Our toy brand sells online to parents of children aged three to eight. We need a walking, dancing toy robot: a friendly figure that travels about the living-room floor, moves its arms, lights up, plays music and tells stories. It has no remote control and no app. A child must be able to choose light, music, story, volume and walking directly.

It runs on hard floors and thin mats, among walls and chair legs, and must find its own way out when something blocks it. The arms lift in turn, and the idle arm stays down. Children will hold an arm while it moves. That must do no harm, and the arms must keep their timing afterwards.

The robot travels by parcel in its own carton and arrives complete except for its cells. Most returns of such toys come from broken limbs, stripped drives and wrongly fitted cells, so a reversed cell or a jammed drive must not ruin it. The cells may be reached only with a tool, and no small piece may come loose when they are changed.

The maker is a toy firm with a toolroom, plastics, metal and assembly shops. It has regular suppliers of castings, pressings, turned and wire parts, rubber, textiles, electronics, motors and print.

| Target | Limit |
|---|---|
| Yearly volume | 100,000 |
| Height, width, depth with arms down | at most 300, 190, 185 mm |
| Mass with cells | at most 750 g |
| Supply | household cells, 4.5 V |
| Play on one set of cells | at least 3 h |
| Travel speed | 0.15 to 0.30 m/s |
| Ground clearance | at least 4 mm |
| Arm swing | at least 55° |
| From one lift of an arm to its next | 1 to 2 s |
| Pull on a hand or the battery cover (ASTM F963) | 67 N for 10 s |
| Drops onto a hard floor | 4 from 0.9 m |

# The design

**What the toy has to survive**

Driving is light work. The hard cases are a wall, a held arm, a 67 N pull and a drop. At an estimated 675 g, a fall from 0.9 m brings about 6 J (0.675 × 9.81 × 0.9). That calls for tough shells and few thin projections.

**Wheels under a skirt**

Real legs would have to balance the robot on one foot at every step, with its mass centre roughly 95 mm up, and they still wouldn't steer it away from a wall. I hide wheels under a conical skirt instead. Two 24 mm rear wheels stand 106 mm apart. The skirt's cone is narrower than that, so a dummy track unit on each side covers them.

The drive wheels touch the floor 25 mm ahead of the waist. If the robot pitches forward, the front hem, 49 mm further on and 8 mm up, meets the floor after about 9°.

**Getting away from a wall**

Two drive motors with a bump sensor would work, but they need a second gear train and control logic. A free turret needs neither. An upright spindle drives the axle through a 1:1 bevel pair, and the turret that carries the axle can turn endlessly about the spindle.

The choice rests on two lengths. The front wheels carry about 4.2 N (6.6 N × 44/69, with the mass centre near the waist). With a friction coefficient of 0.6 they grip with 2.5 N. Spinning them against a wall takes 2.5 × 13 mm = 33 N·mm. Scrubbing the turret round takes only 2.5 × 11 mm = 28 N·mm, because each wheel sits 11 mm from the turret's axis. So the turret turns first. In free travel the torque is far lower, and the tyres hold the turret straight.

**One motor, two speeds**

A 130-size brushed motor at 4.5 V runs at about 7,800 rpm under load. With 26 mm wheels, the speed band allows a reduction of roughly 35 to 71. Stages of 8:32, 10:30 and 10:40 give 48:1, which is 162 rpm and 0.22 m/s. A further 12:45 stage gives 180:1 at the arm shaft: 43 rpm, or 1.4 s a cycle.

**Arms that take turns**

Plain cranks half a turn apart would lower one arm while the other rises, so neither would rest. Two egg-shaped cams do what the brief asks. Each lifts its push rod 10 mm within half a turn and leaves it down for the other half. The rod works a 9.2 mm lever, which swings the arm 66°, and the arm's weight brings it back.

A friction clutch would protect a held arm but lose its position. I use a preloaded torsion spring whose legs pinch one dog on the lever and one on the shoulder shaft. Wire of 0.9 mm in 8 coils of 10.4 mm mean diameter gives 206,000 × 0.9⁴ / (64 × 10.4 × 8) = 25 N·mm per radian. Wound up 110°, it yields at 49 N·mm. Holding an arm level takes an estimated 20 N·mm, so the arm doesn't sag, and after a grab it returns to the same place.

With an arm held, the rod pushes with about 6.5 N at 11.9 mm from the cam's axis. That is 77 N·mm, against 80 continuous and 260 peak at that shaft. The continuous margin is nearly nil before friction and the wheels' share, but the load lasts only part of each turn. How warm the motor gets with both arms held has yet to be worked out.

**Cells, current and wrong fitting**

Motor and lamps draw 0.25 + 0.115 A, and sound adds perhaps 0.1 A. AAA cells of about 1 Ah would last little over 2 h. Three AA cells of about 2 Ah last about 4 h. They lie low in the chassis, behind the turret.

A MOSFET blocks the supply when two or three cells are reversed. One reversed cell would leave only 1.5 V, too little to run the toy, and could leak if left switched on. But the lips that hold the contacts stand 2.2 mm out from the bay's end walls and the plus pips only 1.6 mm, so a cell's nub reaches its pip and a flat minus end stops 0.6 mm short. That gap has to be tried with several makes of cell. A 0.75 A resettable fuse is soldered to the battery's plus tag. On the main board it would cover only the shorts beyond it; here it covers the supply leads too. It gets hot when it trips, so it sits 1 mm above the bay's roof. The dab of silicone to hold it isn't in the model yet. The controller stops the motor after 2 s above 0.4 A.

The door has four hooks and one captive M3 screw, so it opens only with a tool and sheds no small piece. A 67 N pull shared by the hooks puts 17 N on each. At 2.3 mm from the middle of a 5 × 2 mm leg this gives about 13 MPa, against some 40 MPa for ABS. But a pull at one corner puts nearly all 67 N on one hook, about 53 MPa. Legs 3 mm thick would bring that to about 30 MPa, and must be drawn.

**The pull from hand to skirt**

The hand's flange is trapped in the forearm's cuff. A screw boss passes through the upper arm's tube and pins the elbow. A 12 mm acetal shaft with an 18 mm flange carries the arm in the torso. The torso's waist flange sits inside the skirt's collar, which is thickened to 3.5 mm.

With the toy clamped by its base, I estimate that a plain screw boss in the front skirt would start to yield at its root near 55 N, 12 N too early. Four gussets round each boss, which reach 6 mm from its axis, raise the section modulus there from 22 to 47 mm³. That brings the boss to about 55 × 47 / 22 = 118 N.

**Materials and moulds**

At 100,000 a year every plastic piece earns an injection mould; only the silicone key mat is pressed.
- Housings are ABS with 2.2 mm walls. They part front from back, or along the arm, so bosses and ribs draw with the core.
- Light-carrying rings, key frame, visor and hands are smoked polycarbonate.
- Gear case and turret are nylon. Gears are acetal or nylon.
- The drive's shafts are 3 mm steel, knurled where gears press on.

Outer faces have about 0.75° of draft and cores 0.55°.

**Keys, light and leads**

Five keys on the skirt allow one each for light, music, story, volume and walking. They press a silicone mat on the main board. The speaker fires through holes low in the back. Supply and motor leads lie in combs on the gear case, clear of cams and rods. Each shoulder lamp's leads run in a flute of its shaft. No wire enters the turret, so it can spin without limit. The main board's three plugs are of different series and can't be swapped.

**Building and opening it**

The gearbox is closed first and screwed to the chassis with wheels and contacts. The arms, rods and chest lamp go into the torso. The front skirt takes panel, side covers and torso, then the chassis comes up from below. With the back still open, the rods' feet and all three plugs are in sight. The rear skirt, head and door follow; the buyer fits the cells. The main screws can be undone for repair, but 57 tapping screws make assembly slow. I accept that in exchange for shell joints that don't rely on snaps.

**Check against the brief**

- Size: met, about 270 × 170 × 166 mm with arms down; the fingertips reach further forward than the skirt.
- Mass: 675 g estimated, to be weighed.
- Supply: met, 4.5 V.
- Play time: about 4 h by calculation, to be tested.
- Speed: 0.22 m/s by calculation, to be tested on mats.
- Clearance: met, 4.5 mm under the turret and 4.6 mm under the door screw.
- Arm swing: met, 66°.
- Arm cycle: 1.4 s by calculation, to be tested under load.
- Pull on the door: open until the hooks' legs are thickened, then to be tested.
- Pull on the hand: open until the shoulder shaft's journal is thickened, then to be tested. By estimate this shaft yields first: 67 N outward at the palm, 103 mm from the axis, bends it to some 65 MPa where it leaves the torso, roughly acetal's yield. That leaves no margin. The gussets in the front skirt may leave sink marks outside.
- Drops: to be tested.
- Parcel: open, as there is no carton so far.
- Volume: the processes suit it; the pace of assembly is to be tested.

Two other weak spots remain. Nothing senses the cams, so the robot can stop with an arm raised; a switch on the crank shaft must be added. And a long struggle at a wall may trip the current limit, so that needs a floor trial and, if it trips, a higher limit.

design.py (build123d, millimetres) builds the pieces and their assembly, and ends with product, the parts list, where each made piece names the folder of its shop programs. Its other words: bodies: what moves as one, the first standing still; joins: how the copies of a body hold; joints: a tree, each at 0 in the pose drawn; stops: copies that meet at the end of a range; couples: gears, screws, belts and cables; followers: pushed along until they touch; rolls: how it runs on the floor; springs: their two ends; cables: drawn only; order: each copy with the way it comes from, and how far; show: about six seconds of the product at work; along: threaded on before the wire is fixed; window: a spring in windows of both bodies; bends: pressed aside as the other moves; yearly: how many are made in a year; spec: the ratings, loads, sizes and flows of such a product; drives: what moves each axis; tools: tool points with their payload. Part 1 of 3:

FILE: design.py
"""Walking, dancing toy robot. It faces -y; +x is its left. Every moulding is drawn with its mould's pull along its own z."""

import math
from functools import cache

from build123d import *


CUT, KEEP = Mode.SUBTRACT, Mode.INTERSECT
SIDES = (1, -1)
FAR = 300

# Mouldings
SHELL = 2.2  # the housings' wall
WALL = 2
THIN = 1.5
DRAFT, CORE_DRAFT = 0.75, 0.55
PLAY = 0.15  # a side, between mouldings
LIP, SHORT_LIP = 1.5, 1  # the tongue along a shell's seam; head and torso have the short one
LIP_WALL, LIP_PLAY = 1, 0.2

# Tapping screws and their bosses
SCREW, PILOT, CLEARANCE, BOSS = 2.6, 2.05, 2.9, 5.5
SMALL_SCREW, SMALL_PILOT, SMALL_CLEARANCE, SMALL_BOSS = 2.2, 1.7, 2.5, 4.8
PC_PILOT = 0.85  # of the screw's diameter, in polycarbonate
WELL, WELL_TUBE, WELL_FLOOR = 5.6, 8.4, 2
PILOT_DEPTH = 7
PEG, PEG_HOLE = 2.5, 2.6
BOARD = 1.6

# Head: x across, y up from the ears' axis, z from the seam
EAR_Z = 231
FACE_ROWS = [(-4, 40.06, 34.6, 26.57, 2.3), (0, 40, 34.5, 26.5, 2.3), (10, 39.85, 32.5, 26.35, 2.35), (20, 39.7, 28.3, 26.2, 2.55), (30, 39.5, 25.3, 26, 2.8), (42, 39.3, 24.2, 25.8, 2.9)]  # depth, half width, up, down, fullness above
CHIN_FULL = 3
HEAD_BACK, HEAD_BACK_FULL = 35, 2.7
FACE_DEPTH, FACE_TILT, VISOR_RECESS = 36.5, 7, 3.6
VISOR = (36.3, 21.5, 22.7, 2.8, 2.8)  # half width, up, down, fullness above and below
VISOR_THICK, VISOR_DOME = 3.1, 500
HOOK_X, HOOK_Y, HOOK_W, HOOK_T, HOOK_BARB, HOOK_L = 17, 18.3, 5.5, 1.45, 0.8, 8  # the visor's snap hooks
EYE_X, EYE = 17, (8, 11)
EYE_RIBS, EYE_RIB_PITCH = 9, 2.2
EYE_SCREWS = [(0, 6), (0, -6)]
DIFFUSER_Z, BAFFLE_DEPTH = 24, 7.5
EYE_BOARD = (54, 20)
HEAD_SCREWS, HEAD_MEET = [(s * x, y) for s in SIDES for x, y in ((10.5, 20), (9, -14.5))], 12
EAR_SEAT, EAR_D, EAR_DISC_D, EAR_NECK, EAR_HIGH = 40.5, 35.5, 26.5, 20, 3.2
CROWN_D, CROWN_BACK, CROWN_TILT, CROWN_DOME, HEIGHT = 30, 3, 3.5, 42, 270
CROWN_SEAT, CROWN_LEG_X, CROWN_LEG_W, CROWN_FOOT = 32.4, 6, 10, 1.5  # the cap stands on a flat, with its feet shut in between the shells

# Torso: x across, y up from the shoulders' axis, z from the seam
SHOULDER_Z = 179
TORSO_OUTLINE = [(0, 24), (17, 23.8), (32, 22), (42, 15.5), (45.8, 6), (46, -6), (44.5, -17), (37.5, -28), (24, -37), (0, -42)]
CHEST_DEPTH, CHEST_FULL, BACK_DEPTH, BACK_FULL = 42, 2.2, 37, 2.7
BADGE = [(7.5, 10), (10.5, -3.5), (17, -10.5), (15, -37)]
BADGE_DEPTH, BADGE_TILT, BADGE_THICK = 48.5, 26, 2
BADGE_PEGS, LAMP_Y = [(0, 3), (0, -29)], -15
BADGE_DIMPLES, BADGE_DIMPLE_D = [(0, 2.5), (6.5, -29.5), (-6.5, -29.5)], 7.5
CHEST_LINES = [[(12, 1.5), (43, 3)], [(23, -0.5), (26, -6), (36, -5), (39, 0.5)]]
WIRE_FORK = (23, -16, 18)  # grips a shoulder lamp's two leads
CHEST_BOARD_Z, CHEST_BOARD, CHEST_BOARD_Y, CHEST_SCREWS = 33, (26, 20), -10, [(8, -5), (-8, -5)]
PACK = [(-5, -35), (8, -33), (34, -22, 8), (50, 4, 8), (48, 18, 6), (42, 24.3, 3), (-5, 25)]  # depth, height
PACK_HALF = 17
NECK_STEP, NECK, NECK_FLANGE = (19, 18, 8, 20, 25.75), (14.5, 14, 8, 20, 30.6), (17.5, 9, 3, 28.8, 30.6)  # half width, depth, corner, bottom, top; the flange lies inside the head
WAIST, WAIST_NECK, WAIST_FLANGE = (23, 23, 16, -43.4, -33), (20.7, 20.7, 13.5, -47.8, -35), (23, 22.5, 19.5, -47.8, -45.85)  # the flange lies inside the skirt
TORSO_SCREWS, TORSO_MEET = [(s * x, y) for s in SIDES for x, y in ((31.5, 13.5), (26, -26))], 6

# Skirt: x across, y up from the floor, z from the seam
SKIRT_ROWS = [(2, 49.6, 75.7, 76), (47, 44.5, 64.5, 62.7), (85, 40, 55.1, 50.8), (112, 36.6, 48.4, 42.2), (122, 35.1, 44.7, 39), (128, 33.6, 39.8, 36.3), (134, 31, 32, 31)]  # height, half width, front, back
SKIRT_FULL, HEM, LEDGE = 2.6, 7, 131.5
COLLAR, COLLAR_TOP = (27, 26.5, 19), 135.5  # half width, depth, corner
COLLAR_WALL = 3.5  # it bears a pull on an arm
POD_X, POD_Z, POD_LEAN, POD_THICK = 60, 8, 7, 11
POD_OUTLINE = [(-5, 101.4), (4, 101.6), (13.8, 97), (23, 87.5), (32.5, 76.5), (43, 62.5), (52.7, 48.5), (59, 35), (61, 24), (58, 11.5), (46, 3.2), (30, 1.1), (14, 0.3), (-5, -0.1)]  # depth, height
POD_FACE = [(-4, 85.3), (2.5, 85.9), (9.5, 82), (17, 72.5), (25, 61.5), (32, 50), (38.5, 39), (43, 30), (44.9, 23), (42.7, 15.3), (35, 10.8), (23, 10.1), (11, 9.6), (-4, 9.3)]
POD_BACK = [(-30, 1.2), (-22, 1.08), (-16, 0.88), (-12, 0.62), (-8, 0.3), (-4, 0.07)]  # from the widest line inward, and how far it has closed
TRIM = [(0, 89.2, 9), (26, 55, 100), (47.8, 14.5, 10), (0, 13, 200)]
TRIM_BAND, TRIM_FLANGE = 3, 1.6
TRIM_BARS, TRIM_BAR = [(0, 66.5, 90), (26.5, 25.3, -25), (-26.5, 25.3, 25)], (10.5, 2.8)
TRIM_SCREWS = [(0, 52), (14, 29), (-14, 29)]
HUMP_DEPTH, HUMP_TILT, HUMP_HALF, HUMP_TOP = 82.4, 12, 16, 43
SPEAKER_Y, SPEAKER_Z, SPEAKER_D = 27, 64, 28
CLAMP_SCREWS = [(16, 11.5), (-16, -11.5)]  # from the speaker's middle
SKIRT_SCREWS, SKIRT_MEET = [(s * x, y) for s in SIDES for x, y in ((7.5, 120), (33, 50))], 22
ARCH = (39.3, 58.5, 26)  # inner side, outer side, top; it runs out at the seam, so that the rear shell slides on over the wheels

# Front panel: x across, y up its slope from the centre key, z out of it
PANEL_HEIGHT, PANEL_DEPTH, PANEL_TILT = 96, 52.4, 14
PANEL = [(18.8, 17, 6), (8.5, -76, 3)]
PANEL_FACE, PANEL_SEAT, PANEL_RIM, PANEL_BAR = 1, -3.2, 3, 2.4
KEY_D, KEY_REACH, KEY_TOP, KEY_TRAVEL = 12.6, 13.7, 2, 1
KEY_SPOTS = {"Centre key": (0, 0), "Upper left key": (9.3, 8.6), "Upper right key": (-9.3, 8.6), "Lower left key": (8.3, -8.8), "Lower right key": (-8.3, -8.8)}
MAIN_BOARD_Z, MAT_TOP = -7.8, -3.5
MAIN_BOARD = [(17, 18, 2), (17, -40), (13, -63, 2)]
TOP_SCREW, TOP_BOSS = (0, 14.6), 4.3  # holds the board above the keys
KEY_LAMP, KEY_LAMP_HOLE = (0, 9.3), 2  # it shines through the board into the bar between the upper keys
KEY_LEG, KEY_OVERTRAVEL = 1.6, 0.3  # the legs land on the mat's sheet
MAIN_SCREWS, PANEL_LAMPS, INSERT_PEGS = [(7.5, -20.5), (-7.5, -20.5), (0, -50)], [(0, -24), (0, -40), (0, -59)], [(0, -32), (0, -67)]

# Arm, raised: x forward from the shoulder, y up, z from the seam
ARM_X, ARM_REST, ARM_SWING = 59, 65, 66
BALL_R, BALL_FACE_R, BALL_OUT, BALL_IN = 24.5, 21, 11, 12.5
ARM_BEND_CENTRE, ARM_BEND_R, ARM_R = (32, 22), 30, 7.8
ELBOW_ANGLE, ARM_SPLAY = 31, 4.3
ELBOW_SCREW_ANGLE, SADDLE_ANGLE, ARM_END_ANGLE = 48, 66, 70  # inside the forearm
RING_D, RING_HIGH, CAP_D = 41, 2.4, 28
RING_SCREW_R, RING_SCREW_ANGLE = 17, 111
# Forearm: x forward from the cuff
FOREARM_L, FOREARM_END, FOREARM_END_TILT = 45.5, -50.3, 17
FOREARM = [(-62, 9.5), (-30, 18.9), (-9, 22.8), (-4, 22.4), (0, 20.6)]  # x, radius
FOREARM_SCREWS = [(-14, 10), (-14, -10)]
PALM_R, PALM_L, HAND_FLANGE_R, HAND_TURN = 17.5, 15, 19, 20
PALM_SEAM = 0.6
FINGER_R, FINGER = 3.7, [(11.5, 9.5), (15.3, 15.4), (17.4, 21.5)]  # root, knuckle and tip: radius, reach
FINGER_HOLLOW = [(7, 15.2), (15, 13.5, 1.5), (17.7, 19.3, 5), (18, 31), (7, 31)]  # a trough on its inner side

# Shoulder shaft and its spring clutch, by places along the shoulders' axis
JOURNAL, SHAFT_END, FLANGE_X, FLANGE_T, FLANGE_D = 12, 54.5, 23, 2.5, 18
FLUTE, FLUTE_FLOOR, WIRE_R = 3, 3.4, 4.6
STEM, STEM_END = 5.5, 7.5
ARM_LIMIT, LUG_SHOULDER, LUG_HALF = 41, 13.5, 4.5  # the shaft's lug meets a stop this many degrees each way from mid-swing
LEVER_R, LEVER_W, LEVER_PIN, LEVER_HUB = 9.2, 5, 3, 8.6
HUB_FORK, LEVER_PLATE = (8.1, 9.8), (10.6, 12.6)  # the hub runs in a fork, so that the rod pushes between two bearings
DOG_W, LEVER_DOG, SHAFT_DOG = 3.6, (7.4, 9.4), (10.3, 12.3)  # from radius to radius; the spring's two legs pinch both dogs
DOG_LAP = 1.5  # the shaft's dog reaches this far past the face of the lever's plate, so that no leg slips off its tip
CLUTCH_WIRE, CLUTCH_COIL_R, CLUTCH_COILS, CLUTCH_PITCH, CLUTCH_LEG = 0.9, 5.2, 8, 1, 13
CLUTCH_X, CLUTCH_PRELOAD = 13.8, 110  # its first leg; degrees, which give 49 N mm

# Push rods and cranks
ROD_X, ROD_Y, ROD_W, ROD_T, ROD_FOOT = 14.8, -4.5, 6, 3, 38
ROD_GUIDES = (-46, -27)  # below the shoulders
CRANK_Z, CRANK_THROW, CRANK_BASE, CRANK_NOSE, CRANK_X, CRANK_W = 70, 10, 6.5, 2.5, 13.1, 4

# Chassis
FLOOR_Z, FLOOR_TOP, LUG_Z, CHASSIS_SCREW = 9, 11, 19, (25, 59)
TURRET_Y, TURRET_D, TURRET_WELL, TURRET_TOP, TURRET_BOTTOM, TURRET_HUB = -25, 55, 57, 28.4, 4.5, 8
ROOF_Z, ROOF_TOP = 29, 31
AXLE_Z, WHEEL_X, WHEEL_W, AXLE_SEAT = 13, 11, 5, 14.5
RIM_D, TYRE_BORE = 21, 20.3
RIM_LUGS, RIM_LUG = 12, (2.6, 2.4, 0.5)  # long, wide, high: they sit in pockets of the stretched tyre, drive it and keep it from creeping off
TURRET_SCREWS = [(0, 18), (0, -18)]
CELL_D, CELL_L, CELL_PITCH, BAY_Y, CELL_Z = 14.3, 50.3, 15, 31, 16.6  # IEC R6 (AA)
BAY_HALF, BAY_WIDE, BAY_TOP = 28.3, 22.6, 24.3
CONTACT_T, CONTACT_W, CONTACT_SLOT, CONTACT_LIP, CONTACT_PIP = 0.4, 11, 1, 1.2, 1.2
DOOR_T, DOOR_SLIDE, DOOR_HOOK_W = 2, 2.8, 5
DOOR_HOOKS = [(x, y) for x in (-35.7, 33) for y in (15, 43.5)]
DOOR_SCREW, DOOR_THREAD, DOOR_NECK, DOOR_SCREW_L, DOOR_THREAD_L = (35, 29), 3, 2.3, 10, 3.5
INSERT_D, INSERT_L, CLIP_D, CLIP_T = 4, 4, 6, 0.6  # M3 heat-set insert; DIN 6799 2.3
SWITCH_AT, SWITCH_Z, SWITCH_HOLES, SWITCH_TRAVEL = (-38, -8), 15.5, 7.5, 3
REAR_X, REAR_Y, REAR_D, REAR_W, REAR_PIN = 53, 44, 24, 7, 3

# Gear train (module, teeth of the pinion, teeth of the wheel, shift of the pinion)
MOTOR_STAGE, SECOND_STAGE, THIRD_STAGE, ARM_STAGE = (0.6, 8, 32, 0.4), (0.5, 10, 30, 0.4), (0.5, 10, 40, 0.4), (0.5, 12, 45, 0.3)
BEVEL_MODULE, BEVEL_TEETH, BACKLASH = 0.75, 16, 0.1
PINION_TIP, PINION_ROOT, WHEEL_TIP, WHEEL_ROOT, CROWN_TOOTH = 0.8, 1.4, 1.2, 1.2, 2  # in modules; long teeth stay in mesh through the bores' play
SHAFT, GEAR_PIN, PRESS, MOTOR_PRESS = 3, 2, 0.09, 0.05  # every shaft is knurled where a moulding is pressed on
GATE_ROOM = 0.4  # the gated end of a hub bears no thrust, and stands this much further off the case for the gate's scar
MIDDLE_Y = TURRET_Y + THIRD_STAGE[0] * sum(THIRD_STAGE[1:3]) / 2
CROWN_Y = MIDDLE_Y + SECOND_STAGE[0] * sum(SECOND_STAGE[1:3]) / 2
GEAR_FLOOR, GEAR_STEP, MIDDLE_TOP, CROWN_DISC, CROWN_TOP, TAKE_OFF_Z = 35.2, 39.5, 42.8, 46.2, 54.4, 54.7
MOTOR_Y, MOTOR_Z, MOTOR_D, MOTOR_FLATS, MOTOR_L, MOTOR_SHAFT = 15.7, 51, 20.1, 15.1, 25, 9
SPINDLE_FOOT, SPINDLE_L, GEAR_PIN_FOOT = 17.5, 43, 32.6
CASE_ROOF, TOWER_R = 60.3, 14
CASE = [(-39.8, 31.6, 2), (11, 31.6, 2), (15, 41.7, 1), (42.4, 41.7, 2), (42.4, CASE_ROOF, 2), (-10.2, CASE_ROOF, 1), (-10.2, 84.8, TOWER_R), (-39.8, 84.8, TOWER_R)]
CASE_HALF, CASE_WALL = 12.8, 1.6
CASE_SCREWS = [(-42.7, 45, 0), (5, 63.2, -90), (28, 38.8, 90)]  # place, and the way to the wall
CASE_FEET, FOOT_X, FOOT_Z = (-34, 20), 17.5, 42
MOTOR_VENTS, ROOF_FORK, TOWER_FORK = (19, 26, 29.5), 36, 40  # along y; degrees round the tower's top
ANVIL = (4, 6)  # the finger that backs the spindle while its bevel gear is pressed on
POWER_WIRE, LAMP_WIRE = 1.2, 0.8  # 26 and 30 AWG
SUPPLY_FORKS = [(s * 24, 33, BAY_TOP + THIN) for s in SIDES]

# Plugs and sockets. Each lead to the main board has a series of its own, so that no plug fits another's socket.
CONNECTORS = {  # series, poles, pitch, the socket's width, depth and height, the plug's width, height as mated
    "Power": ("JST PH", 4, 2, 12, 5, 6.6, 9.8, 8.6),
    "Speaker": ("JST ZH", 2, 1.5, 6, 3.7, 5, 4.5, 6.3),
    "Lamp": ("JST SH", 2, 1, 4, 2.9, 4.3, 3, 6.3),
}


FRONT, REAR = Location(Plane.XZ), Location(Plane((0, 0, 0), x_dir=(-1, 0, 0), z_dir=(0, 1, 0)))  # how front and rear shells stand


def tan(degrees):
    return math.tan(math.radians(degrees))


def polar(radius, degrees, centre=(0, 0)):
    return centre[0] + radius * math.cos(math.radians(degrees)), centre[1] + radius * math.sin(math.radians(degrees))


def both(half):
    """A whole outline from its right half, which runs from the top down; it runs anticlockwise."""
    return half[::-1] + [(-p[0], *p[1:]) for p in half if p[0]]


def grown(corners, by):
    """An anticlockwise outline (x, y, corner radius) with every side moved outward."""
    out = []
    for a, b, c in zip([corners[-1], *corners], corners, [*corners[1:], corners[0]]):
        u, v = (Vector(q[1] - p[1], p[0] - q[0]).normalized() for p, q in ((a, b), (b, c)))
        move = (u + v) * (by / (1 + u.dot(v)))
        radius = [max(r + math.copysign(1, u.cross(v).Z) * by, 0.3) for r in b[2:]]
        out.append((b[0] + move.X, b[1] + move.Y, *radius))
    return out


def outline(corners, z=0, tilt=0):
    """A closed wire through corners (x, y, corner radius) at height z, on a plane that rises along y by tilt."""
    def spot(p):
        return Vector(p.X, p.Y, z + p.Y * tan(tilt))
    arcs = []
    for a, b, c in zip([corners[-1], *corners], corners, [*corners[1:], corners[0]]):
        at, u, v = Vector(b[:2]), (Vector(a[:2]) - Vector(b[:2])).normalized(), (Vector(c[:2]) - Vector(b[:2])).normalized()
        half, r = math.radians(u.get_angle(v)) / 2, sum(b[2:])
        arcs.append([spot(at + u * (r / math.tan(half))), spot(at + (u + v).normalized() * (r / math.sin(half) - r)), spot(at + v * (r / math.tan(half)))] if r else [spot(at)])
    edges = []
    for arc, after in zip(arcs, [*arcs[1:], arcs[0]]):
        if len(arc) > 1 and tilt:
            flat = Edge.make_three_point_arc(*(Vector(p.X, p.Y) for p in arc))
            edges.append(Edge.make_spline([spot(flat @ (k / 6)) for k in range(7)], parameters=list(range(7))))
        elif len(arc) > 1:
            edges.append(Edge.make_three_point_arc(*arc))
        edges.append(Edge.make_line(arc[-1], after[0]))
    return Wire(edges)


def box(x0, x1, y0, y1, radius=0):
    return [(x, y, radius) if radius else (x, y) for x, y in ((x0, y0), (x1, y0), (x1, y1), (x0, y1))]


def prism(corners, z0, z1, draft=DRAFT):
    """The outline at z0, drawn to z1; it grows on the way by the draft, or shrinks if that is negative."""
    if not draft:
        return Solid.extrude(Face(outline(corners, z0)), (0, 0, z1 - z0))
    return Solid.make_loft([outline(corners, z0), outline(grown(corners, abs(z1 - z0) * tan(draft)), z1)], ruled=True)


def block(x0, x1, y0, y1, z0, z1, draft=DRAFT):
    """A rib or pocket of those sizes at z0, which grows toward z1."""
    (x0, x1), (y0, y1), g, way = sorted((x0, x1)), sorted((y0, y1)), abs(z1 - z0) * tan(draft), math.copysign(1, z1 - z0)
    plane = Plane((x0, y1 if way > 0 else y0, z0), x_dir=(1, 0, 0), z_dir=(0, -way, 0))
    return Solid.make_wedge(x1 - x0, abs(z1 - z0), y1 - y0, -g, -g, x1 - x0 + g, y1 - y0 + g, plane)


def post(d, z0, z1, at=(0, 0), draft=DRAFT):
    """A boss or hole, d across at z0, which grows toward z1."""
    plane = Plane((*at, z0), x_dir=(0.6, 0.8, 0), z_dir=(0, 0, z1 - z0))
    high = abs(z1 - z0)
    return Solid.make_cone(d / 2, d / 2 + high * tan(draft), high, plane) if draft else Solid.make_cylinder(d / 2, high, plane)


def pin(d, z0, z1, at=(0, 0)):
    return post(d, z0, z1, at, 0)


def turned(corners):
    """A profile (radius, z, corner radius) revolved about z."""
    return Solid.revolve(Face(Plane.XZ * outline(corners)), 360, Axis.Z)


def across(way, shape):
    """Lays a shape's z along x or y of a shell, with its seam out of the shell."""
    return Plane((0, 0, 0), x_dir=(0, 0, -1), z_dir=way) * shape


def above(z, tilt=0):
    """All that lies above a plane at z which rises along y."""
    return Location((0, 0, z), (tilt, 0, 0)) * Solid.make_box(2 * FAR, 2 * FAR, FAR, Plane((-FAR, -FAR, 0)))


def below(z, tilt=0):
    return Location((0, 0, z), (tilt, 0, 0)) * Solid.make_box(2 * FAR, 2 * FAR, FAR, Plane((-FAR, -FAR, -FAR)))


def level(y0, y1, depth=100):
    """The layer of a shell between two heights, drafted."""
    return block(-FAR, FAR, y0 - 10 * tan(DRAFT), y1 + 10 * tan(DRAFT), -10, depth, -DRAFT)


def band(half, depth, corner, y0, y1, inset=0):
    """Half of an upright collar with round corners, on a shell's seam."""
    half, depth, corner = half - inset, depth - inset, max(corner - inset, 1)
    plan = [(-half - 5 * tan(DRAFT), -5), (half + 5 * tan(DRAFT), -5), (half - depth * tan(DRAFT), depth, corner), (depth * tan(DRAFT) - half, depth, corner)]
    return (Plane.XZ * prism(plan, 1 - y0, -1 - y1, 0) & level(y0, y1, depth + 2)).solid()


def oval(half, up, down, full_up, full_down, count=32):
    """Points round a full oval, from its top; a fullness of 2 gives an ellipse."""
    points = []
    for k in range(count):
        c, s = polar(1, 90 + 360 * k / count)
        n = full_up if s > 0 else full_down
        r = (abs(c) ** n + abs(s) ** n) ** (-1 / n)
        points.append((half * r * c, (up if s > 0 else down) * r * s))
    return points


def hoop(points):
    """A smooth closed curve through points in space."""
    return Wire([Edge.make_spline(points, periodic=True, parameters=list(range(len(points) + 1)))])


def bow(points):
    """A smooth open curve through points in space, closed by its chord."""
    return Wire([Edge.make_spline(points, parameters=list(range(len(points)))), Edge.make_line(points[-1], points[0])])


def even(rows, count):
    """Rows at even steps on curves through the given ones that never overshoot them."""
    steps = [math.dist(a, b) for a, b in zip(rows, rows[1:])]
    rates = [[(v - u) / h for u, v in zip(a, b)] for a, b, h in zip(rows, rows[1:], steps)]
    slopes = [rates[0], *([2 * p * q / (p + q) if p * q > 0 else 0 for p, q in zip(a, b)] for a, b in zip(rates, rates[1:])), rates[-1]]
    out = []
    for i in range(count):
        s, k = i * sum(steps) / (count - 1), 0
        while k < len(steps) - 1 and s > steps[k]:
            s, k = s - steps[k], k + 1
        t, h = s / steps[k], steps[k]
        out.append([(1 + 2 * t) * (1 - t) ** 2 * a + t * (1 - t) ** 2 * h * p + t * t * (3 - 2 * t) * b + t * t * (t - 1) * h * q for a, b, p, q in zip(rows[k], rows[k + 1], slopes[k], slopes[k + 1])])
    return out


def inward(points, by):
    """Points of a closed anticlockwise curve, moved inward."""
    normals = [Vector(a[1] - c[1], c[0] - a[0]).normalized() * by for a, c in zip([points[-1], *points], [*points[1:], points[0]])]
    return [(x + n.X, y + n.Y) for (x, y), n in zip(points, normals)]


def dome(points, depth, full, inset):
    """A smooth body that closes from an outline at the seam to a crown at that depth."""
    sections, points, depth = [], inward(points, inset), depth - inset
    for k in range(15):
        c, s = polar(1, -7 + 95 * k / 14)
        r = (abs(c) ** full + abs(s) ** full) ** (-1 / full)
        z = depth * r * s
        size = r * c * (1 - z * tan(DRAFT) / 24)
        sections.append(hoop([(x * size, y * size, z) for x, y in points]))
    return Solid.make_loft(sections)


def half_shell(body, tongue, inside, outside=(), lip=LIP):
    """One half of a housing, seam down. body(inset) is its form; it has a tongue of that thickness along the seam, or the groove for one. Inside features run to the wall; outside ones stand on it."""
    with BuildPart() as room:
        add(body(SHELL))
        add(inside, mode=CUT)
    with BuildPart() as shell:
        add(body(0))
        if outside:
            add(outside)
        add(below(0), mode=CUT)
        if tongue:
            add(body(SHELL - tongue) - above(0.5) - below(-lip))
        add(room.part, mode=CUT)
        if not tongue:
            add(body(SHELL - LIP_WALL - LIP_PLAY) - above(lip + 0.2) - body(SHELL + LIP_PLAY), mode=CUT)
    return shell.part


def pilot(mouth, end, at=(0, 0), d=PILOT):
    """The cored hole for a tapping screw."""
    return post(d + 0.1, mouth, end, at, -CORE_DRAFT)


def boss(at, mouth, deep=23):
    """A cored boss, from its mouth up into a shell's wall."""
    return post(BOSS, mouth, mouth + 38, at) - pilot(mouth, mouth + deep, at)


def well_tubes(places, meet):
    """Tubes round the screw wells of a rear shell; they reach past the seam to the front shell's bosses."""
    return [post(WELL_TUBE, -meet, 70, at, CORE_DRAFT) for at in places]


def wells(places, meet):
    return [post(WELL, WELL_FLOOR - meet, 80, at, CORE_DRAFT) for at in places] + [pin(CLEARANCE, -meet - 1, WELL_FLOOR - meet + 1, at) for at in places]


def tube_ends(places, meet):
    return [post(WELL_TUBE, -meet, 0, at, CORE_DRAFT) for at in places]


# Head

def head_openings(grow=0):
    """For the ears, the crown cap's legs and the neck."""
    ears = [across((s, 0, 0), pin(EAR_NECK + 2 * (PLAY + grow), 30, 50)) for s in SIDES]
    half = CROWN_LEG_X + PLAY + grow
    return [*ears, block(-half, half, CROWN_SEAT - 4, 40, -3, CROWN_LEG_W / 2 + PLAY + grow, 0), band(*NECK[:3], -35, -20, -PLAY - grow)]


def ear_seats(inset):
    reach = EAR_SEAT - inset + 5 * tan(CORE_DRAFT)
    return [across((s, 0, 0), pin(EAR_D - 2 - 2 * inset, 25, 45)) & block(-reach, reach, -30, 30, -5, 30, -CORE_DRAFT) for s in SIDES]


@cache
def face_form(inset):
    sections = []
    for z, half, up, down, full in even(FACE_ROWS, 11):
        sections.append(hoop([(x, y, z) for x, y in inward(oval(half, up, down, full, CHIN_FULL), inset)]))
    floor = FACE_DEPTH - (VISOR_RECESS + inset if inset else 0)
    return (Solid.make_loft(sections) & level(-40, CROWN_SEAT - inset)).solid() - above(floor, FACE_TILT) + ear_seats(inset)


@cache
def nape_form(inset):
    return (dome(oval(*FACE_ROWS[1][1:], CHIN_FULL), HEAD_BACK, HEAD_BACK_FULL, inset) & level(-40, CROWN_SEAT - inset)).solid() + ear_seats(inset)


def oval_plug(points, z0, z1, draft, at=(0, 0)):
    ends = ((z0, points), (z1, inward(points, -abs(z1 - z0) * tan(draft))))
    return Solid.make_loft([hoop([(x + at[0], y + at[1], z) for x, y in ring]) for z, ring in ends], ruled=True)


def eyes(grow, z0, z1, draft):
    return [oval_plug(oval(EYE[0] + grow, EYE[1] + grow, EYE[1] + grow, 2, 2, 16), z0, z1, draft, (s * EYE_X, 0)) for s in SIDES]


VISOR_SEAT = FACE_DEPTH - VISOR_RECESS
HOOKS = [(sx * HOOK_X, sy, VISOR_SEAT + sy * HOOK_Y * tan(FACE_TILT) - HOOK_L) for sx in SIDES for sy in SIDES]  # x, up or down, z of the catch


def make_head_front():
    inside = [boss(at, HEAD_MEET) for at in HEAD_SCREWS] + [boss(at, DIFFUSER_Z) for at in EYE_SCREWS]
    inside += [block(x - 0.6, x + 0.6, s * (HOOK_Y + PLAY + 0.1), s * 30, z + 0.2, 40) for x, s, z in HOOKS]  # catches for the visor's hooks
    with BuildPart() as head:
        add(half_shell(face_form, LIP_WALL, inside, lip=SHORT_LIP))
        add(oval_plug(oval(*VISOR), VISOR_SEAT - 4, 45, DRAFT) - below(VISOR_SEAT, FACE_TILT), mode=CUT)
        add(eyes(0.3, 26, 40, 0), mode=CUT)
        add([block(x - HOOK_W / 2 - 0.3, x + HOOK_W / 2 + 0.3, s * (HOOK_Y - HOOK_T - 0.9), s * (HOOK_Y + 0.1), z + 4, 40, 0) for x, s, z in HOOKS], mode=CUT)
        add(head_openings(), mode=CUT)
    return head.part


def make_head_rear():
    with BuildPart() as head:
        add(half_shell(nape_form, 0, well_tubes(HEAD_SCREWS, HEAD_MEET), lip=SHORT_LIP))
        add(tube_ends(HEAD_SCREWS, HEAD_MEET))
        add(wells(HEAD_SCREWS, HEAD_MEET), mode=CUT)
        add(head_openings(), mode=CUT)
    return head.part


def hook(at, catch, length):
    """The side view of a snap hook: its leg's outer face is at that place, and its barb catches at that height."""
    return [(at + u, catch + v) for u, v in ((-HOOK_T, length), (0.1 - HOOK_T, -2), (-0.2, -2), (HOOK_BARB, -0.4), (HOOK_BARB, 0), (0.05, 0), (0.05, length))]


def hook_throats(side):
    """The room between the visor's back and its barbs on one side; it opens sideways."""
    throats = [block(-45, -z, side * s * HOOK_Y, side * s * (HOOK_Y + 2), HOOK_X - HOOK_W / 2 - 0.1, 60, CORE_DRAFT) for x, s, z in HOOKS if x > 0]
    return [across((side, 0, 0), throat) - above(VISOR_SEAT, FACE_TILT) for throat in throats]


def make_visor():
    crown = Location((0, 0, VISOR_SEAT), (FACE_TILT, 0, 0)) * Location((0, 0, VISOR_THICK - VISOR_DOME), (0, 90, 0))
    with BuildPart() as visor:
        add(oval_plug(inward(oval(*VISOR), PLAY), VISOR_SEAT - 4, 45, 0))
        add(crown * Solid.make_sphere(VISOR_DOME), mode=KEEP)
        add(below(VISOR_SEAT, FACE_TILT), mode=CUT)
        add(eyes(0.1, 26, 45, 0), mode=CUT)
        for x, s, z in HOOKS:
            with BuildSketch(Plane.YZ.offset(x)):
                Polygon(*[(s * u, v) for u, v in hook(HOOK_Y, z, HOOK_L + 1)[::s]], align=None)
            extrude(amount=HOOK_W / 2, both=True)
        add(hook_throats(1) + hook_throats(-1), mode=CUT)
    return visor.part


EYE_FACE = VISOR_SEAT + VISOR_THICK - 0.2


def make_eye_diffuser():
    with BuildPart() as diffuser:
        add(eyes(1.4, DIFFUSER_Z - THIN, DIFFUSER_Z, 0))
        add(prism(box(-EYE_X, EYE_X, -9.5, 9.5), DIFFUSER_Z - THIN, DIFFUSER_Z, 0))
        add(eyes(0.1, DIFFUSER_Z, 45, -1))
        add(above(EYE_FACE, FACE_TILT), mode=CUT)
        add([e - above(EYE_FACE - THIN, FACE_TILT) for e in eyes(-1.25, DIFFUSER_Z - 2, 45, -1.1)], mode=CUT)
        with BuildSketch(Plane.YZ):  # the stripes that spread the light
            with Locations(Location((0, EYE_FACE + 1.88), FACE_TILT)):
                with GridLocations(EYE_RIB_PITCH, 0, EYE_RIBS, 1):
                    Circle(2)
        extrude(amount=30, both=True, mode=CUT)
        add([pin(CLEARANCE, 20, 25, at) for at in EYE_SCREWS], mode=CUT)
    return diffuser.part


BAFFLE_FRONT = DIFFUSER_Z - THIN
EYE_BOARD_Z = BAFFLE_FRONT - BAFFLE_DEPTH


def make_light_baffle():
    with BuildPart() as baffle:
        add(eyes(0.6, BAFFLE_FRONT, EYE_BOARD_Z, DRAFT))
        add([post(BOSS, BAFFLE_FRONT, EYE_BOARD_Z, at, 1) for at in EYE_SCREWS])
        add(prism(box(-EYE_X, EYE_X, -7.5, 7.5), EYE_BOARD_Z, EYE_BOARD_Z + THIN, 0))
        add(eyes(-0.7, BAFFLE_FRONT, EYE_BOARD_Z + THIN, -DRAFT), mode=CUT)
        add([pin(6.4, 10, 20, (s * EYE_X, 0)) for s in SIDES], mode=CUT)
        add([post(CLEARANCE, EYE_BOARD_Z, BAFFLE_FRONT, at) for at in EYE_SCREWS], mode=CUT)
    return baffle.part


CROWN = Location((0, CROWN_BACK, HEIGHT - EAR_Z), (CROWN_TILT, 0, 0))  # upright, from the ears' axis


def crown_form(inset, top):
    r = CROWN_D / 2 - inset
    with BuildPart() as form:
        with BuildSketch(Plane(CROWN * Location(Plane.XZ))):
            with BuildLine():
                arc = RadiusArc((0, -top), (r, -top - r * r / (2 * CROWN_DOME)), CROWN_DOME)
                Polyline(arc @ 1, (r + 0.8, -12 - top), (0, -12 - top), arc @ 0)
            make_face()
        revolve(axis=Axis(CROWN))
    return form.part


CROWN_RIM, CROWN_INSTEP = CROWN_SEAT + 0.05, CROWN_SEAT - SHELL - 0.25


def crown_grooves():
    """The head's wall sits in these."""
    return [block(s * CROWN_LEG_X, s * 60, -CROWN_LEG_W / 2 - 0.2, CROWN_LEG_W / 2 + 0.2, CROWN_INSTEP, CROWN_RIM, 0) for s in SIDES]


def make_crown_cap():
    legs = [block(s * (CROWN_LEG_X - THIN), s * (CROWN_LEG_X + CROWN_FOOT), 0.05 - CROWN_LEG_W / 2, CROWN_LEG_W / 2 - 0.05, CROWN_INSTEP - THIN, 45) for s in SIDES]
    with BuildPart() as cap:
        add(crown_form(0, 0))
        add([crown_form(1.7, 1.7), below(CROWN_RIM)], mode=CUT)
        add([leg & crown_form(0.8, 0.8) for leg in legs])
        add(crown_grooves(), mode=CUT)
    return cap.part


EAR_FOOT, EAR_DISH, EAR_SPIGOT = -SHELL - THIN, EAR_HIGH - 1.7, EAR_NECK - 2 * THIN - 0.1


def make_ear_ring():
    r, neck, dish = EAR_D / 2, EAR_NECK / 2, EAR_DISC_D / 2 + 0.1
    with BuildPart() as ring:
        add(turned([(neck - THIN + 0.08, EAR_FOOT), (neck + THIN, EAR_FOOT), (neck + THIN, -SHELL - 0.3), (neck, -SHELL - 0.25), (neck, 0.05), (r, 0.15), (r - 0.1, EAR_HIGH - 0.5, 1.4), (dish, EAR_HIGH), (dish, EAR_DISH), (neck - THIN, EAR_DISH)]))
    return ring.part


def button(d, high, spigot, deep=1.4):
    """A shallow white disc with a ring behind it that locates it."""
    with BuildPart() as disc:
        add(turned([(0, 0.8), (spigot / 2 - 1.1, 0.8), (spigot / 2 - 1.1, -deep), (spigot / 2 - 0.2, -deep), (spigot / 2, 0.3 - deep), (spigot / 2, 0), (d / 2, 0), (d / 2, high - 0.6, 0.8), (d / 5, high, 30), (0, high)]))
    return disc.part


def make_ear_disc():
    return button(EAR_DISC_D, 3, EAR_SPIGOT)


# Torso

def plinth(inset):
    """The ridge on the chest that carries the badge."""
    face = grown(both(BADGE), 0.6 - inset)
    root = grown(both([(8.5, 20.7), (11.3, -2), (17.8, -9.8), (15.8, -37.5)]), 0.6 - inset)
    return Solid.make_loft([outline(root, 17.5 - inset, 6), outline(face, BADGE_DEPTH - inset / math.cos(math.radians(BADGE_TILT)), BADGE_TILT)], ruled=True)


def backpack(inset):
    side = Plane.ZY * prism(grown(PACK, -inset), -30, 30, 0)
    plan = [(-PACK_HALF - 1, -6), (PACK_HALF + 1, -6), (PACK_HALF, 42, 6), (PACK_HALF - 6, 54), (6 - PACK_HALF, 54), (-PACK_HALF, 42, 6)]
    return (side & Plane.XZ * prism(grown(plan, -inset), -50, 50, 0)).solid()


def torso_dome(front, inset):
    return dome(both(TORSO_OUTLINE), *((CHEST_DEPTH, CHEST_FULL) if front else (BACK_DEPTH, BACK_FULL)), inset)


@cache
def chest_form(inset):
    return torso_dome(True, inset) + plinth(inset)


@cache
def back_form(inset):
    return torso_dome(False, inset) + backpack(inset)


def torso_collars():
    return [band(*c) for c in (NECK_STEP, NECK, NECK_FLANGE, WAIST, WAIST_NECK, WAIST_FLANGE)]


def torso_bores(grow=0):
    """The ways through neck and waist."""
    return [band(*NECK[:3], 17, 35, WALL - grow), band(*WAIST_NECK[:3], -55, -29.5, 1.8 - grow)]


JOURNAL_ROOT = FLANGE_X + FLANGE_T
ARM_STOP = polar(LUG_SHOULDER, ARM_LIMIT)[1] + polar(LUG_HALF, ARM_LIMIT)[0]


def shoulder_seats(grow=0):
    return [across((s, 0, 0), post(JOURNAL + 2 * PLAY + grow, JOURNAL_ROOT, 55, draft=-CORE_DRAFT)) for s in SIDES]


def seat_ribs():
    """They take the shoulder shafts' thrust; a gusset carries a pull on the arm to the side wall."""
    return [rib for s in SIDES for rib in (block(s * (JOURNAL_ROOT + 0.25), s * (JOURNAL_ROOT + 2.05), -9.5, 8, 0, 45, CORE_DRAFT), block(s * (JOURNAL_ROOT + 1), s * 50, -THIN / 2, THIN / 2, JOURNAL / 2 + 0.6, 45, CORE_DRAFT))]


def seat_reliefs():
    """Room above and below the shafts in those ribs, so that the rods' push goes to the hub forks instead."""
    half = JOURNAL / 2 + 0.4
    return [block(s * (JOURNAL_ROOT - 0.2), s * (JOURNAL_ROOT + 3), -half, half, JOURNAL / 2 - 1.5, -0.5, CORE_DRAFT) for s in SIDES]


def hub_forks():
    """The levers' hubs run in these, beside the push rods."""
    r = LEVER_HUB / 2 + PLAY
    mouth = [(-r - 0.06, -2), (r + 0.06, -2), (r + 0.8, -6), (-r - 0.8, -6)]
    with BuildPart() as fork:
        add(block(*HUB_FORK, -r - 3, r + 3, -4, 55, CORE_DRAFT))
        with BuildSketch(Plane.YZ):
            Circle(r)
            Polygon((r, 0), (-r, 0), mouth[0], mouth[3], mouth[2], mouth[1], align=None)
        extrude(amount=FLANGE_X, mode=CUT)
        add(back_form(SHELL - LIP_WALL) + block(-19, 19, -19, 19, -5, 0, 0), mode=KEEP)
    return [fork.part, fork.part.mirror(Plane.YZ)]


def arm_stops():
    """Webs up to the shoulder and down to the screw's tube; they take a hand's force at both ends of the arm's travel."""
    return [block(s * (FLANGE_X + 0.2), s * (FLANGE_X + 2.1), t * (ARM_STOP + 0.1), t * 26, 6, 40, CORE_DRAFT) for s in SIDES for t in SIDES]


def rod_guides(front):
    """Two forks for each push rod in the front shell; tongues on the rear shell close them."""
    ribs = []
    for s in SIDES:
        for y in ROD_GUIDES:
            half, start = (4.5, 0) if front else (ROD_T / 2 - 0.1, ROD_Y + ROD_W / 2 + PLAY)
            ribs.append(block(s * ROD_X - half, s * ROD_X + half, y - 0.8, y + 0.8, start, 50, CORE_DRAFT))
    return ribs


def wire_forks():
    x, y, z = WIRE_FORK
    return [block(s * x - 0.6, s * x + 0.6, y - 2.4, y + 2.4, z - 3, 45, CORE_DRAFT) - block(s * x - 2, s * x + 2, y - 0.8, y + 0.8, z + 0.5, 0) for s in SIDES]


def make_torso_front():
    inside = [boss(at, TORSO_MEET) for at in TORSO_SCREWS] + [boss(at, CHEST_BOARD_Z) for at in CHEST_SCREWS] + seat_ribs() + wire_forks()
    with BuildPart() as lines:
        for s in SIDES:
            for line in CHEST_LINES:
                edge = [(s * x, y) for x, y in line]
                add(prism([(x, y - 0.35) for x, y in edge] + [(x, y + 0.35) for x, y in edge[::-1]], 2, 50, 0))
        add(torso_dome(True, 0.4), mode=CUT)
    with BuildPart() as torso:
        add(half_shell(chest_form, LIP_WALL, inside, torso_collars(), SHORT_LIP))
        add(torso_bores(), mode=CUT)
        add([rib & guide_room(True) for rib in rod_guides(True)])
        add([block(s * ROD_X - ROD_T / 2 - PLAY, s * ROD_X + ROD_T / 2 + PLAY, y - 2, y + 2, ROD_W / 2 - ROD_Y + PLAY, -1, CORE_DRAFT) for s in SIDES for y in ROD_GUIDES], mode=CUT)
        add(lines.part, mode=CUT)
        add(shoulder_seats() + seat_reliefs(), mode=CUT)
        add([pin(PEG_HOLE, 25, 60, at) for at in BADGE_PEGS], mode=CUT)
        add(pin(7, 34, 60, (0, LAMP_Y)), mode=CUT)
    return torso.part


@cache
def guide_room(front):
    return (chest_form if front else back_form)(SHELL - LIP_WALL) + band(*WAIST_NECK[:3], WAIST_NECK[3], -30, 1) + block(-19, 19, -55, -20, -5, 0, 0)


def make_torso_rear():
    with BuildPart() as torso:
        add(half_shell(back_form, 0, well_tubes(TORSO_SCREWS, TORSO_MEET) + seat_ribs() + arm_stops(), torso_collars(), SHORT_LIP))
        add(torso_bores(), mode=CUT)
        add([rib & guide_room(False) for rib in rod_guides(False)] + hub_forks())
        add(tube_ends(TORSO_SCREWS, TORSO_MEET))
        add(wells(TORSO_SCREWS, TORSO_MEET), mode=CUT)
        add(shoulder_seats() + seat_reliefs(), mode=CUT)
    return torso.part


def make_chest_badge():
    shield = both([*BADGE[:3], (BADGE[3][0] - 0.1, BADGE[3][1] - 2), (BADGE[3][0] - 2.6, BADGE[3][1] - 2), (BADGE[3][0] - 2.8, BADGE[3][1])])
    field = grown(both([*BADGE[:3], (BADGE[3][0] - 0.5, BADGE[3][1] - 7)]), -1.4)
    lamp, *dimples = (Location((x, y, BADGE_DEPTH + BADGE_THICK + y * tan(BADGE_TILT)), (BADGE_TILT, 0, 0)) for x, y in [(0, LAMP_Y), *BADGE_DIMPLES])
    r = BADGE_DIMPLE_D / 2
    with BuildPart() as badge:
        add(prism(shield, 28, 60, -DRAFT))
        add([below(BADGE_DEPTH, BADGE_TILT), above(BADGE_DEPTH + BADGE_THICK + 0.7, BADGE_TILT)], mode=CUT)
        add(prism(field, 20, 60, 0) - below(BADGE_DEPTH + BADGE_THICK, BADGE_TILT), mode=CUT)
        add(lamp * turned([(0, -0.5), (9, -0.5), (7.2, 1.2, 1), (5.6, 1.2, 1), (4, 0.3), (0, 0.3)]))  # the lamp's bezel
        add([place * turned([(0, -0.5), (r - 0.8, -0.5), (r + 0.2, 0.15), (0, 0.15)]) for place in dimples], mode=CUT)
        for x, y in BADGE_PEGS:
            seat = BADGE_DEPTH + y * tan(BADGE_TILT)
            add(post(PEG - 0.1, seat - 3, seat + 1, (x, y)))
        add(post(5.2, 50, 35, (0, LAMP_Y), 1), mode=CUT)
    return badge.part


# Skirt

def skirt_section(half, depth, count=21):
    """Points (x, depth) round half of the skirt, a little past the seam."""
    points = []
    for k in range(count):
        c, s = polar(1, -9 + 198 * k / (count - 1))
        r = (abs(c) ** SKIRT_FULL + abs(s) ** SKIRT_FULL) ** (-1 / SKIRT_FULL)
        points.append(((half - depth * r * s * tan(DRAFT)) * r * c, depth * r * s))
    return points


def skirt_cone(front, inset):
    rows, sections = even(SKIRT_ROWS, 26), []
    for before, row, after in zip([rows[0], *rows], rows, [*rows[1:], rows[-1]]):
        half, depth = (row[i] - inset * math.hypot(1, (after[i] - before[i]) / (after[0] - before[0])) for i in (1, 2 if front else 3))
        sections.append(bow([(x, row[0], z) for x, z in skirt_section(half, depth)]))
    return (Solid.make_loft(sections) & level(-5, LEDGE - inset)).solid()


POD = Location((POD_X, POD_Z, 0), POD_LEAN)  # x out of the left pod, y up its face


@cache
def pod(inset):
    """The triangular dummy track unit on the skirt's side."""
    ring = [(-20, 90), *POD_OUTLINE, (-20, -0.4)]
    rim = inward(ring[::-1], inset)[-2:0:-1]
    rows = [(x * (1 - inset / 12), f) for x, f in POD_BACK] + [((POD_THICK - inset) * s, 1 - c) for c, s in (polar(1, a) for a in (0, 20, 38, 54, 68, 84))]
    sections = []
    for x, f in rows:
        points = [(a + f * (c - a), b + f * (d - b)) for (a, b), (c, d) in zip(rim, POD_FACE)]
        sections.append(bow([(x - max(x, 0) / POD_THICK * z * tan(0.6), y, z) for z, y in points]))
    return POD * Solid.make_loft(sections)


def hump(inset):
    """The speaker's housing, low on the back."""
    ends = [(HUMP_DEPTH - d, box(-HUMP_HALF - 0.72 * d + 1.23 * inset, HUMP_HALF + 0.72 * d - 1.23 * inset, 1, HUMP_TOP + 0.4 * d - 1.1 * inset)) for d in (inset, 26)]
    return Solid.make_loft([outline([*c[:2], (*c[2], r), (*c[3], r)], z, -HUMP_TILT) for (z, c), r in zip(ends, (5 - inset, 22 - inset))], ruled=True)


def skirt_form(front, inset):
    past = below(-2 - inset / 4)
    left = pod(inset) - past
    form = skirt_cone(front, inset) - past + [left, left.mirror(Plane.YZ), band(*COLLAR, LEDGE - 4, COLLAR_TOP - inset, inset) - past]
    return form if front else form + hump(inset)


@cache
def apron_form(inset):
    return skirt_form(True, inset)


@cache
def tail_form(inset):
    return skirt_form(False, inset)


def under_hem(grow=0):
    return block(-FAR, FAR, -FAR, HEM + grow - 40 * tan(DRAFT), -40, 110)


TRIM_PLANE = POD * Location(Plane((POD_THICK, 0, 0), x_dir=(0, 0, -1), z_dir=(1, 0, 0)))  # z out of the pod's face
TRIM_SEAT = -SHELL - 0.55


def skirt_openings(grow=0):
    """For the side trims and the waist."""
    window = TRIM_PLANE * prism(grown(both(TRIM), PLAY + grow), -3.5, 15, 0)
    return [window, window.mirror(Plane.YZ), band(*WAIST_NECK[:3], LEDGE, LEDGE + 10, -PLAY - grow)]


def trim_ribs():
    """They stand behind the trims' flanges."""
    back = POD_THICK + TRIM_SEAT - THIN - PLAY
    ribs = [POD * block(back - 9, back - 0.25, y - 0.6, y + 0.6, z, z + reach, CORE_DRAFT) for y, z, reach in ((23, 34, 27), (68, 9, 32))]
    return ribs + [rib.mirror(Plane.YZ) for rib in ribs]


def chassis_lugs():
    """Gusseted shelves from which the bosses for the chassis hang."""
    shelves = [block(s * CHASSIS_SCREW[0] - 4, s * CHASSIS_SCREW[0] + 4, LUG_Z, LUG_Z + THIN, CHASSIS_SCREW[1] - 3.6, 85) for s in SIDES]
    shelves += [block(s * CHASSIS_SCREW[0] - THIN / 2, s * CHASSIS_SCREW[0] + THIN / 2, LUG_Z + 1, LUG_Z + 9, CHASSIS_SCREW[1] - 3, 85) for s in SIDES]
    return shelves + [Plane.XZ * post(BOSS, -FLOOR_TOP, -LUG_Z - 0.5, (s * CHASSIS_SCREW[0], CHASSIS_SCREW[1])) for s in SIDES]


def chassis_pilots():
    return [Plane.XZ * pilot(-FLOOR_TOP, -LUG_Z + 0.3, (s * CHASSIS_SCREW[0], CHASSIS_SCREW[1])) for s in SIDES]


def boss_gussets():
    """Four round each screw boss of the front shell; a pull on an arm bends these bosses at their roots."""
    near, far, half = 2, 6, 0.6  # from the boss's axis
    rise = (SKIRT_MEET + 1, 80, CORE_DRAFT)
    return [rib for x, y in SKIRT_SCREWS for s in SIDES for rib in (block(x + s * near, x + s * far, y - half, y + half, *rise), block(x - half, x + half, y + s * near, y + s * far, *rise))]


def collar_lining(seam):
    return band(*COLLAR, LEDGE - SHELL + 0.2, COLLAR_TOP - 1, 1) - band(*COLLAR, LEDGE - 5, COLLAR_TOP + 1, COLLAR_WALL) - below(seam)


PANEL_PLANE = Location((0, PANEL_HEIGHT, PANEL_DEPTH), (-PANEL_TILT, 0, 0))  # on the front shell


def panel_shadow(grow, z, up=0):
    """The panel's outline at its own height z, drawn out along the front shell's pull."""
    corners = grown(both([(PANEL[0][0], PANEL[0][1] + up, PANEL[0][2]), PANEL[1]]), grow)
    seen = [(x, (PANEL_PLANE * Pos(x, y, z)).position.Y, r) for x, y, r in corners]
    return prism(seen, 35, 85, 0)


def make_skirt_front():
    tray = panel_shadow(WALL, PANEL_SEAT, 1) - PANEL_PLANE * below(PANEL_SEAT - THIN)
    inside = [boss(at, SKIRT_MEET, 21) for at in SKIRT_SCREWS] + boss_gussets() + trim_ribs() + chassis_lugs() + [tray, collar_lining(0)]
    notch = TOP_BOSS / 2 + 0.4
    with BuildPart() as skirt:
        add(half_shell(apron_form, LIP_WALL, inside))
        add(under_hem(), mode=CUT)
        add(skirt_openings(), mode=CUT)
        add(panel_shadow(PLAY, PANEL_SEAT, 0.8) - PANEL_PLANE * below(PANEL_SEAT), mode=CUT)
        add(panel_shadow(-1.6, PANEL_SEAT), mode=CUT)
        add(block(-notch, notch, *((PANEL_PLANE * Pos(0, TOP_SCREW[1] + s * notch, PANEL_SEAT)).position.Y for s in SIDES), 35, 85, 0), mode=CUT)
        add(chassis_pilots(), mode=CUT)
    return skirt.part


def wheel_arches(grow=0):
    return [block(s * (ARCH[0] - grow), s * (ARCH[1] + grow), -10, ARCH[2] + grow, -3, 90, CORE_DRAFT) for s in SIDES]


CLAMP_Z = SPEAKER_Z - 1.1
GRILLE = [(0, 0), *(polar(r, 360 * k / n) for r, n in ((4.5, 6), (9, 12)) for k in range(n))]
FLANK_HOLES = [(s * 21, 21 + 3 * k) for s in SIDES for k in range(6)]

def make_skirt_rear():
    seat = Pos(0, SPEAKER_Y) * turned([(11.8, 85), (12.1, SPEAKER_Z), (14.15, SPEAKER_Z), (14.15, CLAMP_Z + 0.3), (15.2, CLAMP_Z + 0.3), (15.5, 85)])
    bosses = [boss((x, SPEAKER_Y + y), CLAMP_Z + PLAY) for x, y in CLAMP_SCREWS]  # short, so that the clamp presses on the speaker's rim
    with BuildPart() as skirt:
        add(half_shell(tail_form, 0, well_tubes(SKIRT_SCREWS, SKIRT_MEET) + trim_ribs() + chassis_lugs() + [seat, collar_lining(LIP + 0.7)] + bosses))
        add(under_hem(), mode=CUT)
        add(tube_ends(SKIRT_SCREWS, SKIRT_MEET))
        add(wells(SKIRT_SCREWS, SKIRT_MEET), mode=CUT)
        add(skirt_openings() + wheel_arches(), mode=CUT)
        add([pin(2.6, 68, 90, (x, SPEAKER_Y + y)) for x, y in GRILLE], mode=CUT)
        add([pin(1.6, 62, 90, at) for at in FLANK_HOLES], mode=CUT)
        add(chassis_pilots(), mode=CUT)
    return skirt.part


TRIM_FACE, COVER_SEAT, COVER_FACE, COVER_BOSS = 0.2, -1.7, 0.1, -8.7


def make_side_trim():
    with BuildPart() as trim:
        add(prism(grown(both(TRIM), TRIM_FLANGE), TRIM_SEAT - THIN, TRIM_SEAT, -1))
        add(prism(both(TRIM), TRIM_SEAT, TRIM_FACE, -1))
        add(prism(grown(both(TRIM), -THIN), TRIM_SEAT - THIN, COVER_SEAT - THIN, 0), mode=CUT)
        add(prism(grown(both(TRIM), -TRIM_BAND), COVER_SEAT, 2, 0), mode=CUT)
        with BuildSketch(Plane.XY.offset(COVER_SEAT)):
            with Locations(*[Location((x, y), angle) for x, y, angle in TRIM_BARS]):
                SlotOverall(*TRIM_BAR)
        extrude(amount=TRIM_FACE - COVER_SEAT)
        add([post(WELL_TUBE, COVER_BOSS - THIN, COVER_SEAT - 0.5, at) for at in TRIM_SCREWS])
        add([post(BOSS + 0.3, COVER_BOSS, 0, at) for at in TRIM_SCREWS], mode=CUT)
        add([pin(CLEARANCE, COVER_BOSS - THIN, 0, at) for at in TRIM_SCREWS], mode=CUT)
    return trim.part


def make_side_cover():
    with BuildPart() as cover:
        add(prism(grown(both(TRIM), -TRIM_BAND - PLAY), COVER_SEAT, COVER_FACE, 0))
        fillet(cover.edges().group_by(Axis.Z)[-1], 0.5)
        with BuildSketch(Plane.XY.offset(COVER_SEAT)):
            with Locations(*[Location((x, y), angle) for x, y, angle in TRIM_BARS]):
                SlotOverall(*(size + 2 * PLAY for size in TRIM_BAR))
        extrude(amount=3, mode=CUT)
        add([post(BOSS - 0.2, COVER_BOSS, COVER_SEAT, at) for at in TRIM_SCREWS])
        add([pilot(COVER_BOSS, COVER_SEAT + 0.3, at) for at in TRIM_SCREWS], mode=CUT)
    return cover.part


# Front panel

def panel_half(y):
    """Half the width inside the frame's rim."""
    (x0, y0, _), (x1, y1, _) = PANEL
    return x1 + (x0 - x1) * (y - y1) / (y0 - y1) - PANEL_RIM


def key_plug(name, grow, z0, z1):
    """A key's window in the frame, grown or shrunk."""
    x, y = KEY_SPOTS[name]
    if not x:
        return post(KEY_D + 2 * grow, z0, z1, draft=-DRAFT)
    low, high = (PANEL_BAR / 2, KEY_REACH) if y > 0 else (-KEY_REACH, -PANEL_BAR / 2)
    corners = [(PANEL_BAR / 2, low, 0.8), (panel_half(low), low, 0.8 if y > 0 else 1.5), (panel_half(high), high, 3 if y > 0 else 0.8), (PANEL_BAR / 2, high, 2 if y > 0 else 0.8)]
    plug = (prism(grown(corners, grow), z0, z1, 0) - pin(KEY_D + 2 * PANEL_BAR - 2 * grow, z0 - 1, z1 + 1)).solid()
    return plug if x > 0 else plug.mirror(Plane.YZ)


KEY_SEAT = PANEL_FACE - 1.8
INSERT_TOP, INSERT_BOTTOM = -KEY_REACH - PANEL_BAR, PANEL[1][1] + PANEL_RIM
INSERT = both([(panel_half(INSERT_TOP), INSERT_TOP, 0.8), (panel_half(INSERT_BOTTOM), INSERT_BOTTOM, 1.2)])


def make_panel_frame():
    with BuildPart() as frame:
        add(prism(both(PANEL), PANEL_SEAT, PANEL_FACE, -1))
        fillet(frame.edges().group_by(Axis.Z)[-1], 0.8)
        add(prism(grown(both(PANEL), -1.7), PANEL_SEAT, KEY_SEAT - THIN, 0), mode=CUT)
        add(prism(grown(both(PANEL), -1.7), PANEL_SEAT, KEY_SEAT, 0) & block(-30, 30, INSERT_TOP + 1.3, 30, -5, 5, 0), mode=CUT)
        add([post(BOSS, MAIN_BOARD_Z, KEY_SEAT - 1, at) for at in MAIN_SCREWS] + [post(TOP_BOSS, MAIN_BOARD_Z, KEY_SEAT + 0.3, TOP_SCREW)])
        add(prism(INSERT, KEY_SEAT, 2, 0), mode=CUT)
        add([key_plug(name, 0, KEY_SEAT, 2) for name in KEY_SPOTS], mode=CUT)
        add([pilot(MAIN_BOARD_Z, 0, at, PC_PILOT * SCREW) for at in MAIN_SCREWS] + [pilot(MAIN_BOARD_Z, KEY_SEAT, TOP_SCREW, PC_PILOT * SMALL_SCREW)], mode=CUT)
        add([pin(4, -3, 0, at) for at in PANEL_LAMPS], mode=CUT)
        add([pin(PEG_HOLE, -3, 0, at) for at in INSERT_PEGS], mode=CUT)
    return frame.part


def make_panel_insert():
    with BuildPart() as insert:
        add(prism(grown(INSERT, -PLAY), KEY_SEAT, PANEL_FACE + 0.3, 0))
        fillet(insert.edges().group_by(Axis.Z)[-1], 0.5)
        add([pin(PEG, KEY_SEAT - 2.5, KEY_SEAT, at) for at in INSERT_PEGS])
    return insert.part


MAT_SHEET = 1
KEY_FOOT = MAIN_BOARD_Z + MAT_SHEET + KEY_TRAVEL + KEY_OVERTRAVEL


def key(name):
    x, y = KEY_SPOTS[name]
    near, far, round_key = PANEL_BAR / 2 + 0.4, KEY_REACH - 2.7, KEY_D / 2 - 0.4
    corner = (panel_half(KEY_REACH) - 1.3, KEY_REACH - 1.3) if y > 0 else (panel_half(-KEY_REACH) - 0.7, KEY_REACH - 0.7)
    legs = [(math.copysign(u, x), math.copysign(v, y)) for u, v in ((near, far), (far, near), corner)] if x else [(s * round_key, 0) for s in SIDES]
    with BuildPart() as cap:
        add(key_plug(name, -0.2, KEY_SEAT, KEY_TOP))
        chamfer(cap.edges().group_by(Axis.Z)[-1], 0.3)
        add(key_plug(name, 0.6, KEY_SEAT - 1, KEY_SEAT) - pin(TOP_BOSS + 0.6, -5, 0, TOP_SCREW))  # the flange behind the frame
        add(key_plug(name, -1.3, KEY_SEAT - 1, KEY_TOP - THIN), mode=CUT)
        add(post(2.8, MAT_TOP, KEY_TOP - 1, (x, y)))  # the plunger
        add([post(KEY_LEG, KEY_FOOT, KEY_SEAT - 0.8, at) for at in legs])
    return cap.part


def make_centre_key():
    return key("Centre key")


def make_upper_left_key():
    return key("Upper left key")


def make_upper_right_key():
    return key("Upper right key")


def make_lower_left_key():
    return key("Lower left key")


def make_lower_right_key():
    return key("Lower right key")


def mat_vents(grow=0):
    """Grooves under the mat let the air out of the domes and back in."""
    return [Rot(0, 0, math.degrees(math.atan2(y, x))) * block(0, 24, -0.6 - grow, 0.6 + grow, -1, 0.3 + grow, 0) for x, y in KEY_SPOTS.values() if x]


def make_key_mat():  # silicone, with carbon ink under each dome
    high = MAT_TOP - MAIN_BOARD_Z
    with BuildPart() as mat:
        add(prism(box(-15, 15, -25, 14, 2), 0, MAT_SHEET, 0))
        with Locations(*KEY_SPOTS.values()):
            add(turned([(0, 0.5), (4, 0.5), (4, 1), (2.3, 2.6), (2.2, high), (0, high)]))
            add(turned([(0, 0), (3.3, 0), (3.3, 0.85), (1.6, 2.4), (1.5, KEY_TRAVEL), (0, KEY_TRAVEL)]), mode=CUT)
        add([pin(BOSS + 0.2, -1, 2, at) for at in MAIN_SCREWS[:2]] + [pin(TOP_BOSS + 0.3, -1, 2, TOP_SCREW), pin(2.6, -1, 2, KEY_LAMP)], mode=CUT)
        add(mat_vents(), mode=CUT)
        add(prism(box(-3, 3, -26, -20.5), -1, 2, 0), mode=CUT)
    return mat.part


def lead_fork(gap):
    """It stands on z = 0 and grips leads that run along y, so that no pull reaches the solder."""
    return block(-gap / 2 - 1.4, gap / 2 + 1.4, -0.7, 0.7, 3.5, -0.3) - block(-gap / 2, gap / 2, -2, 2, 0.6, 4)
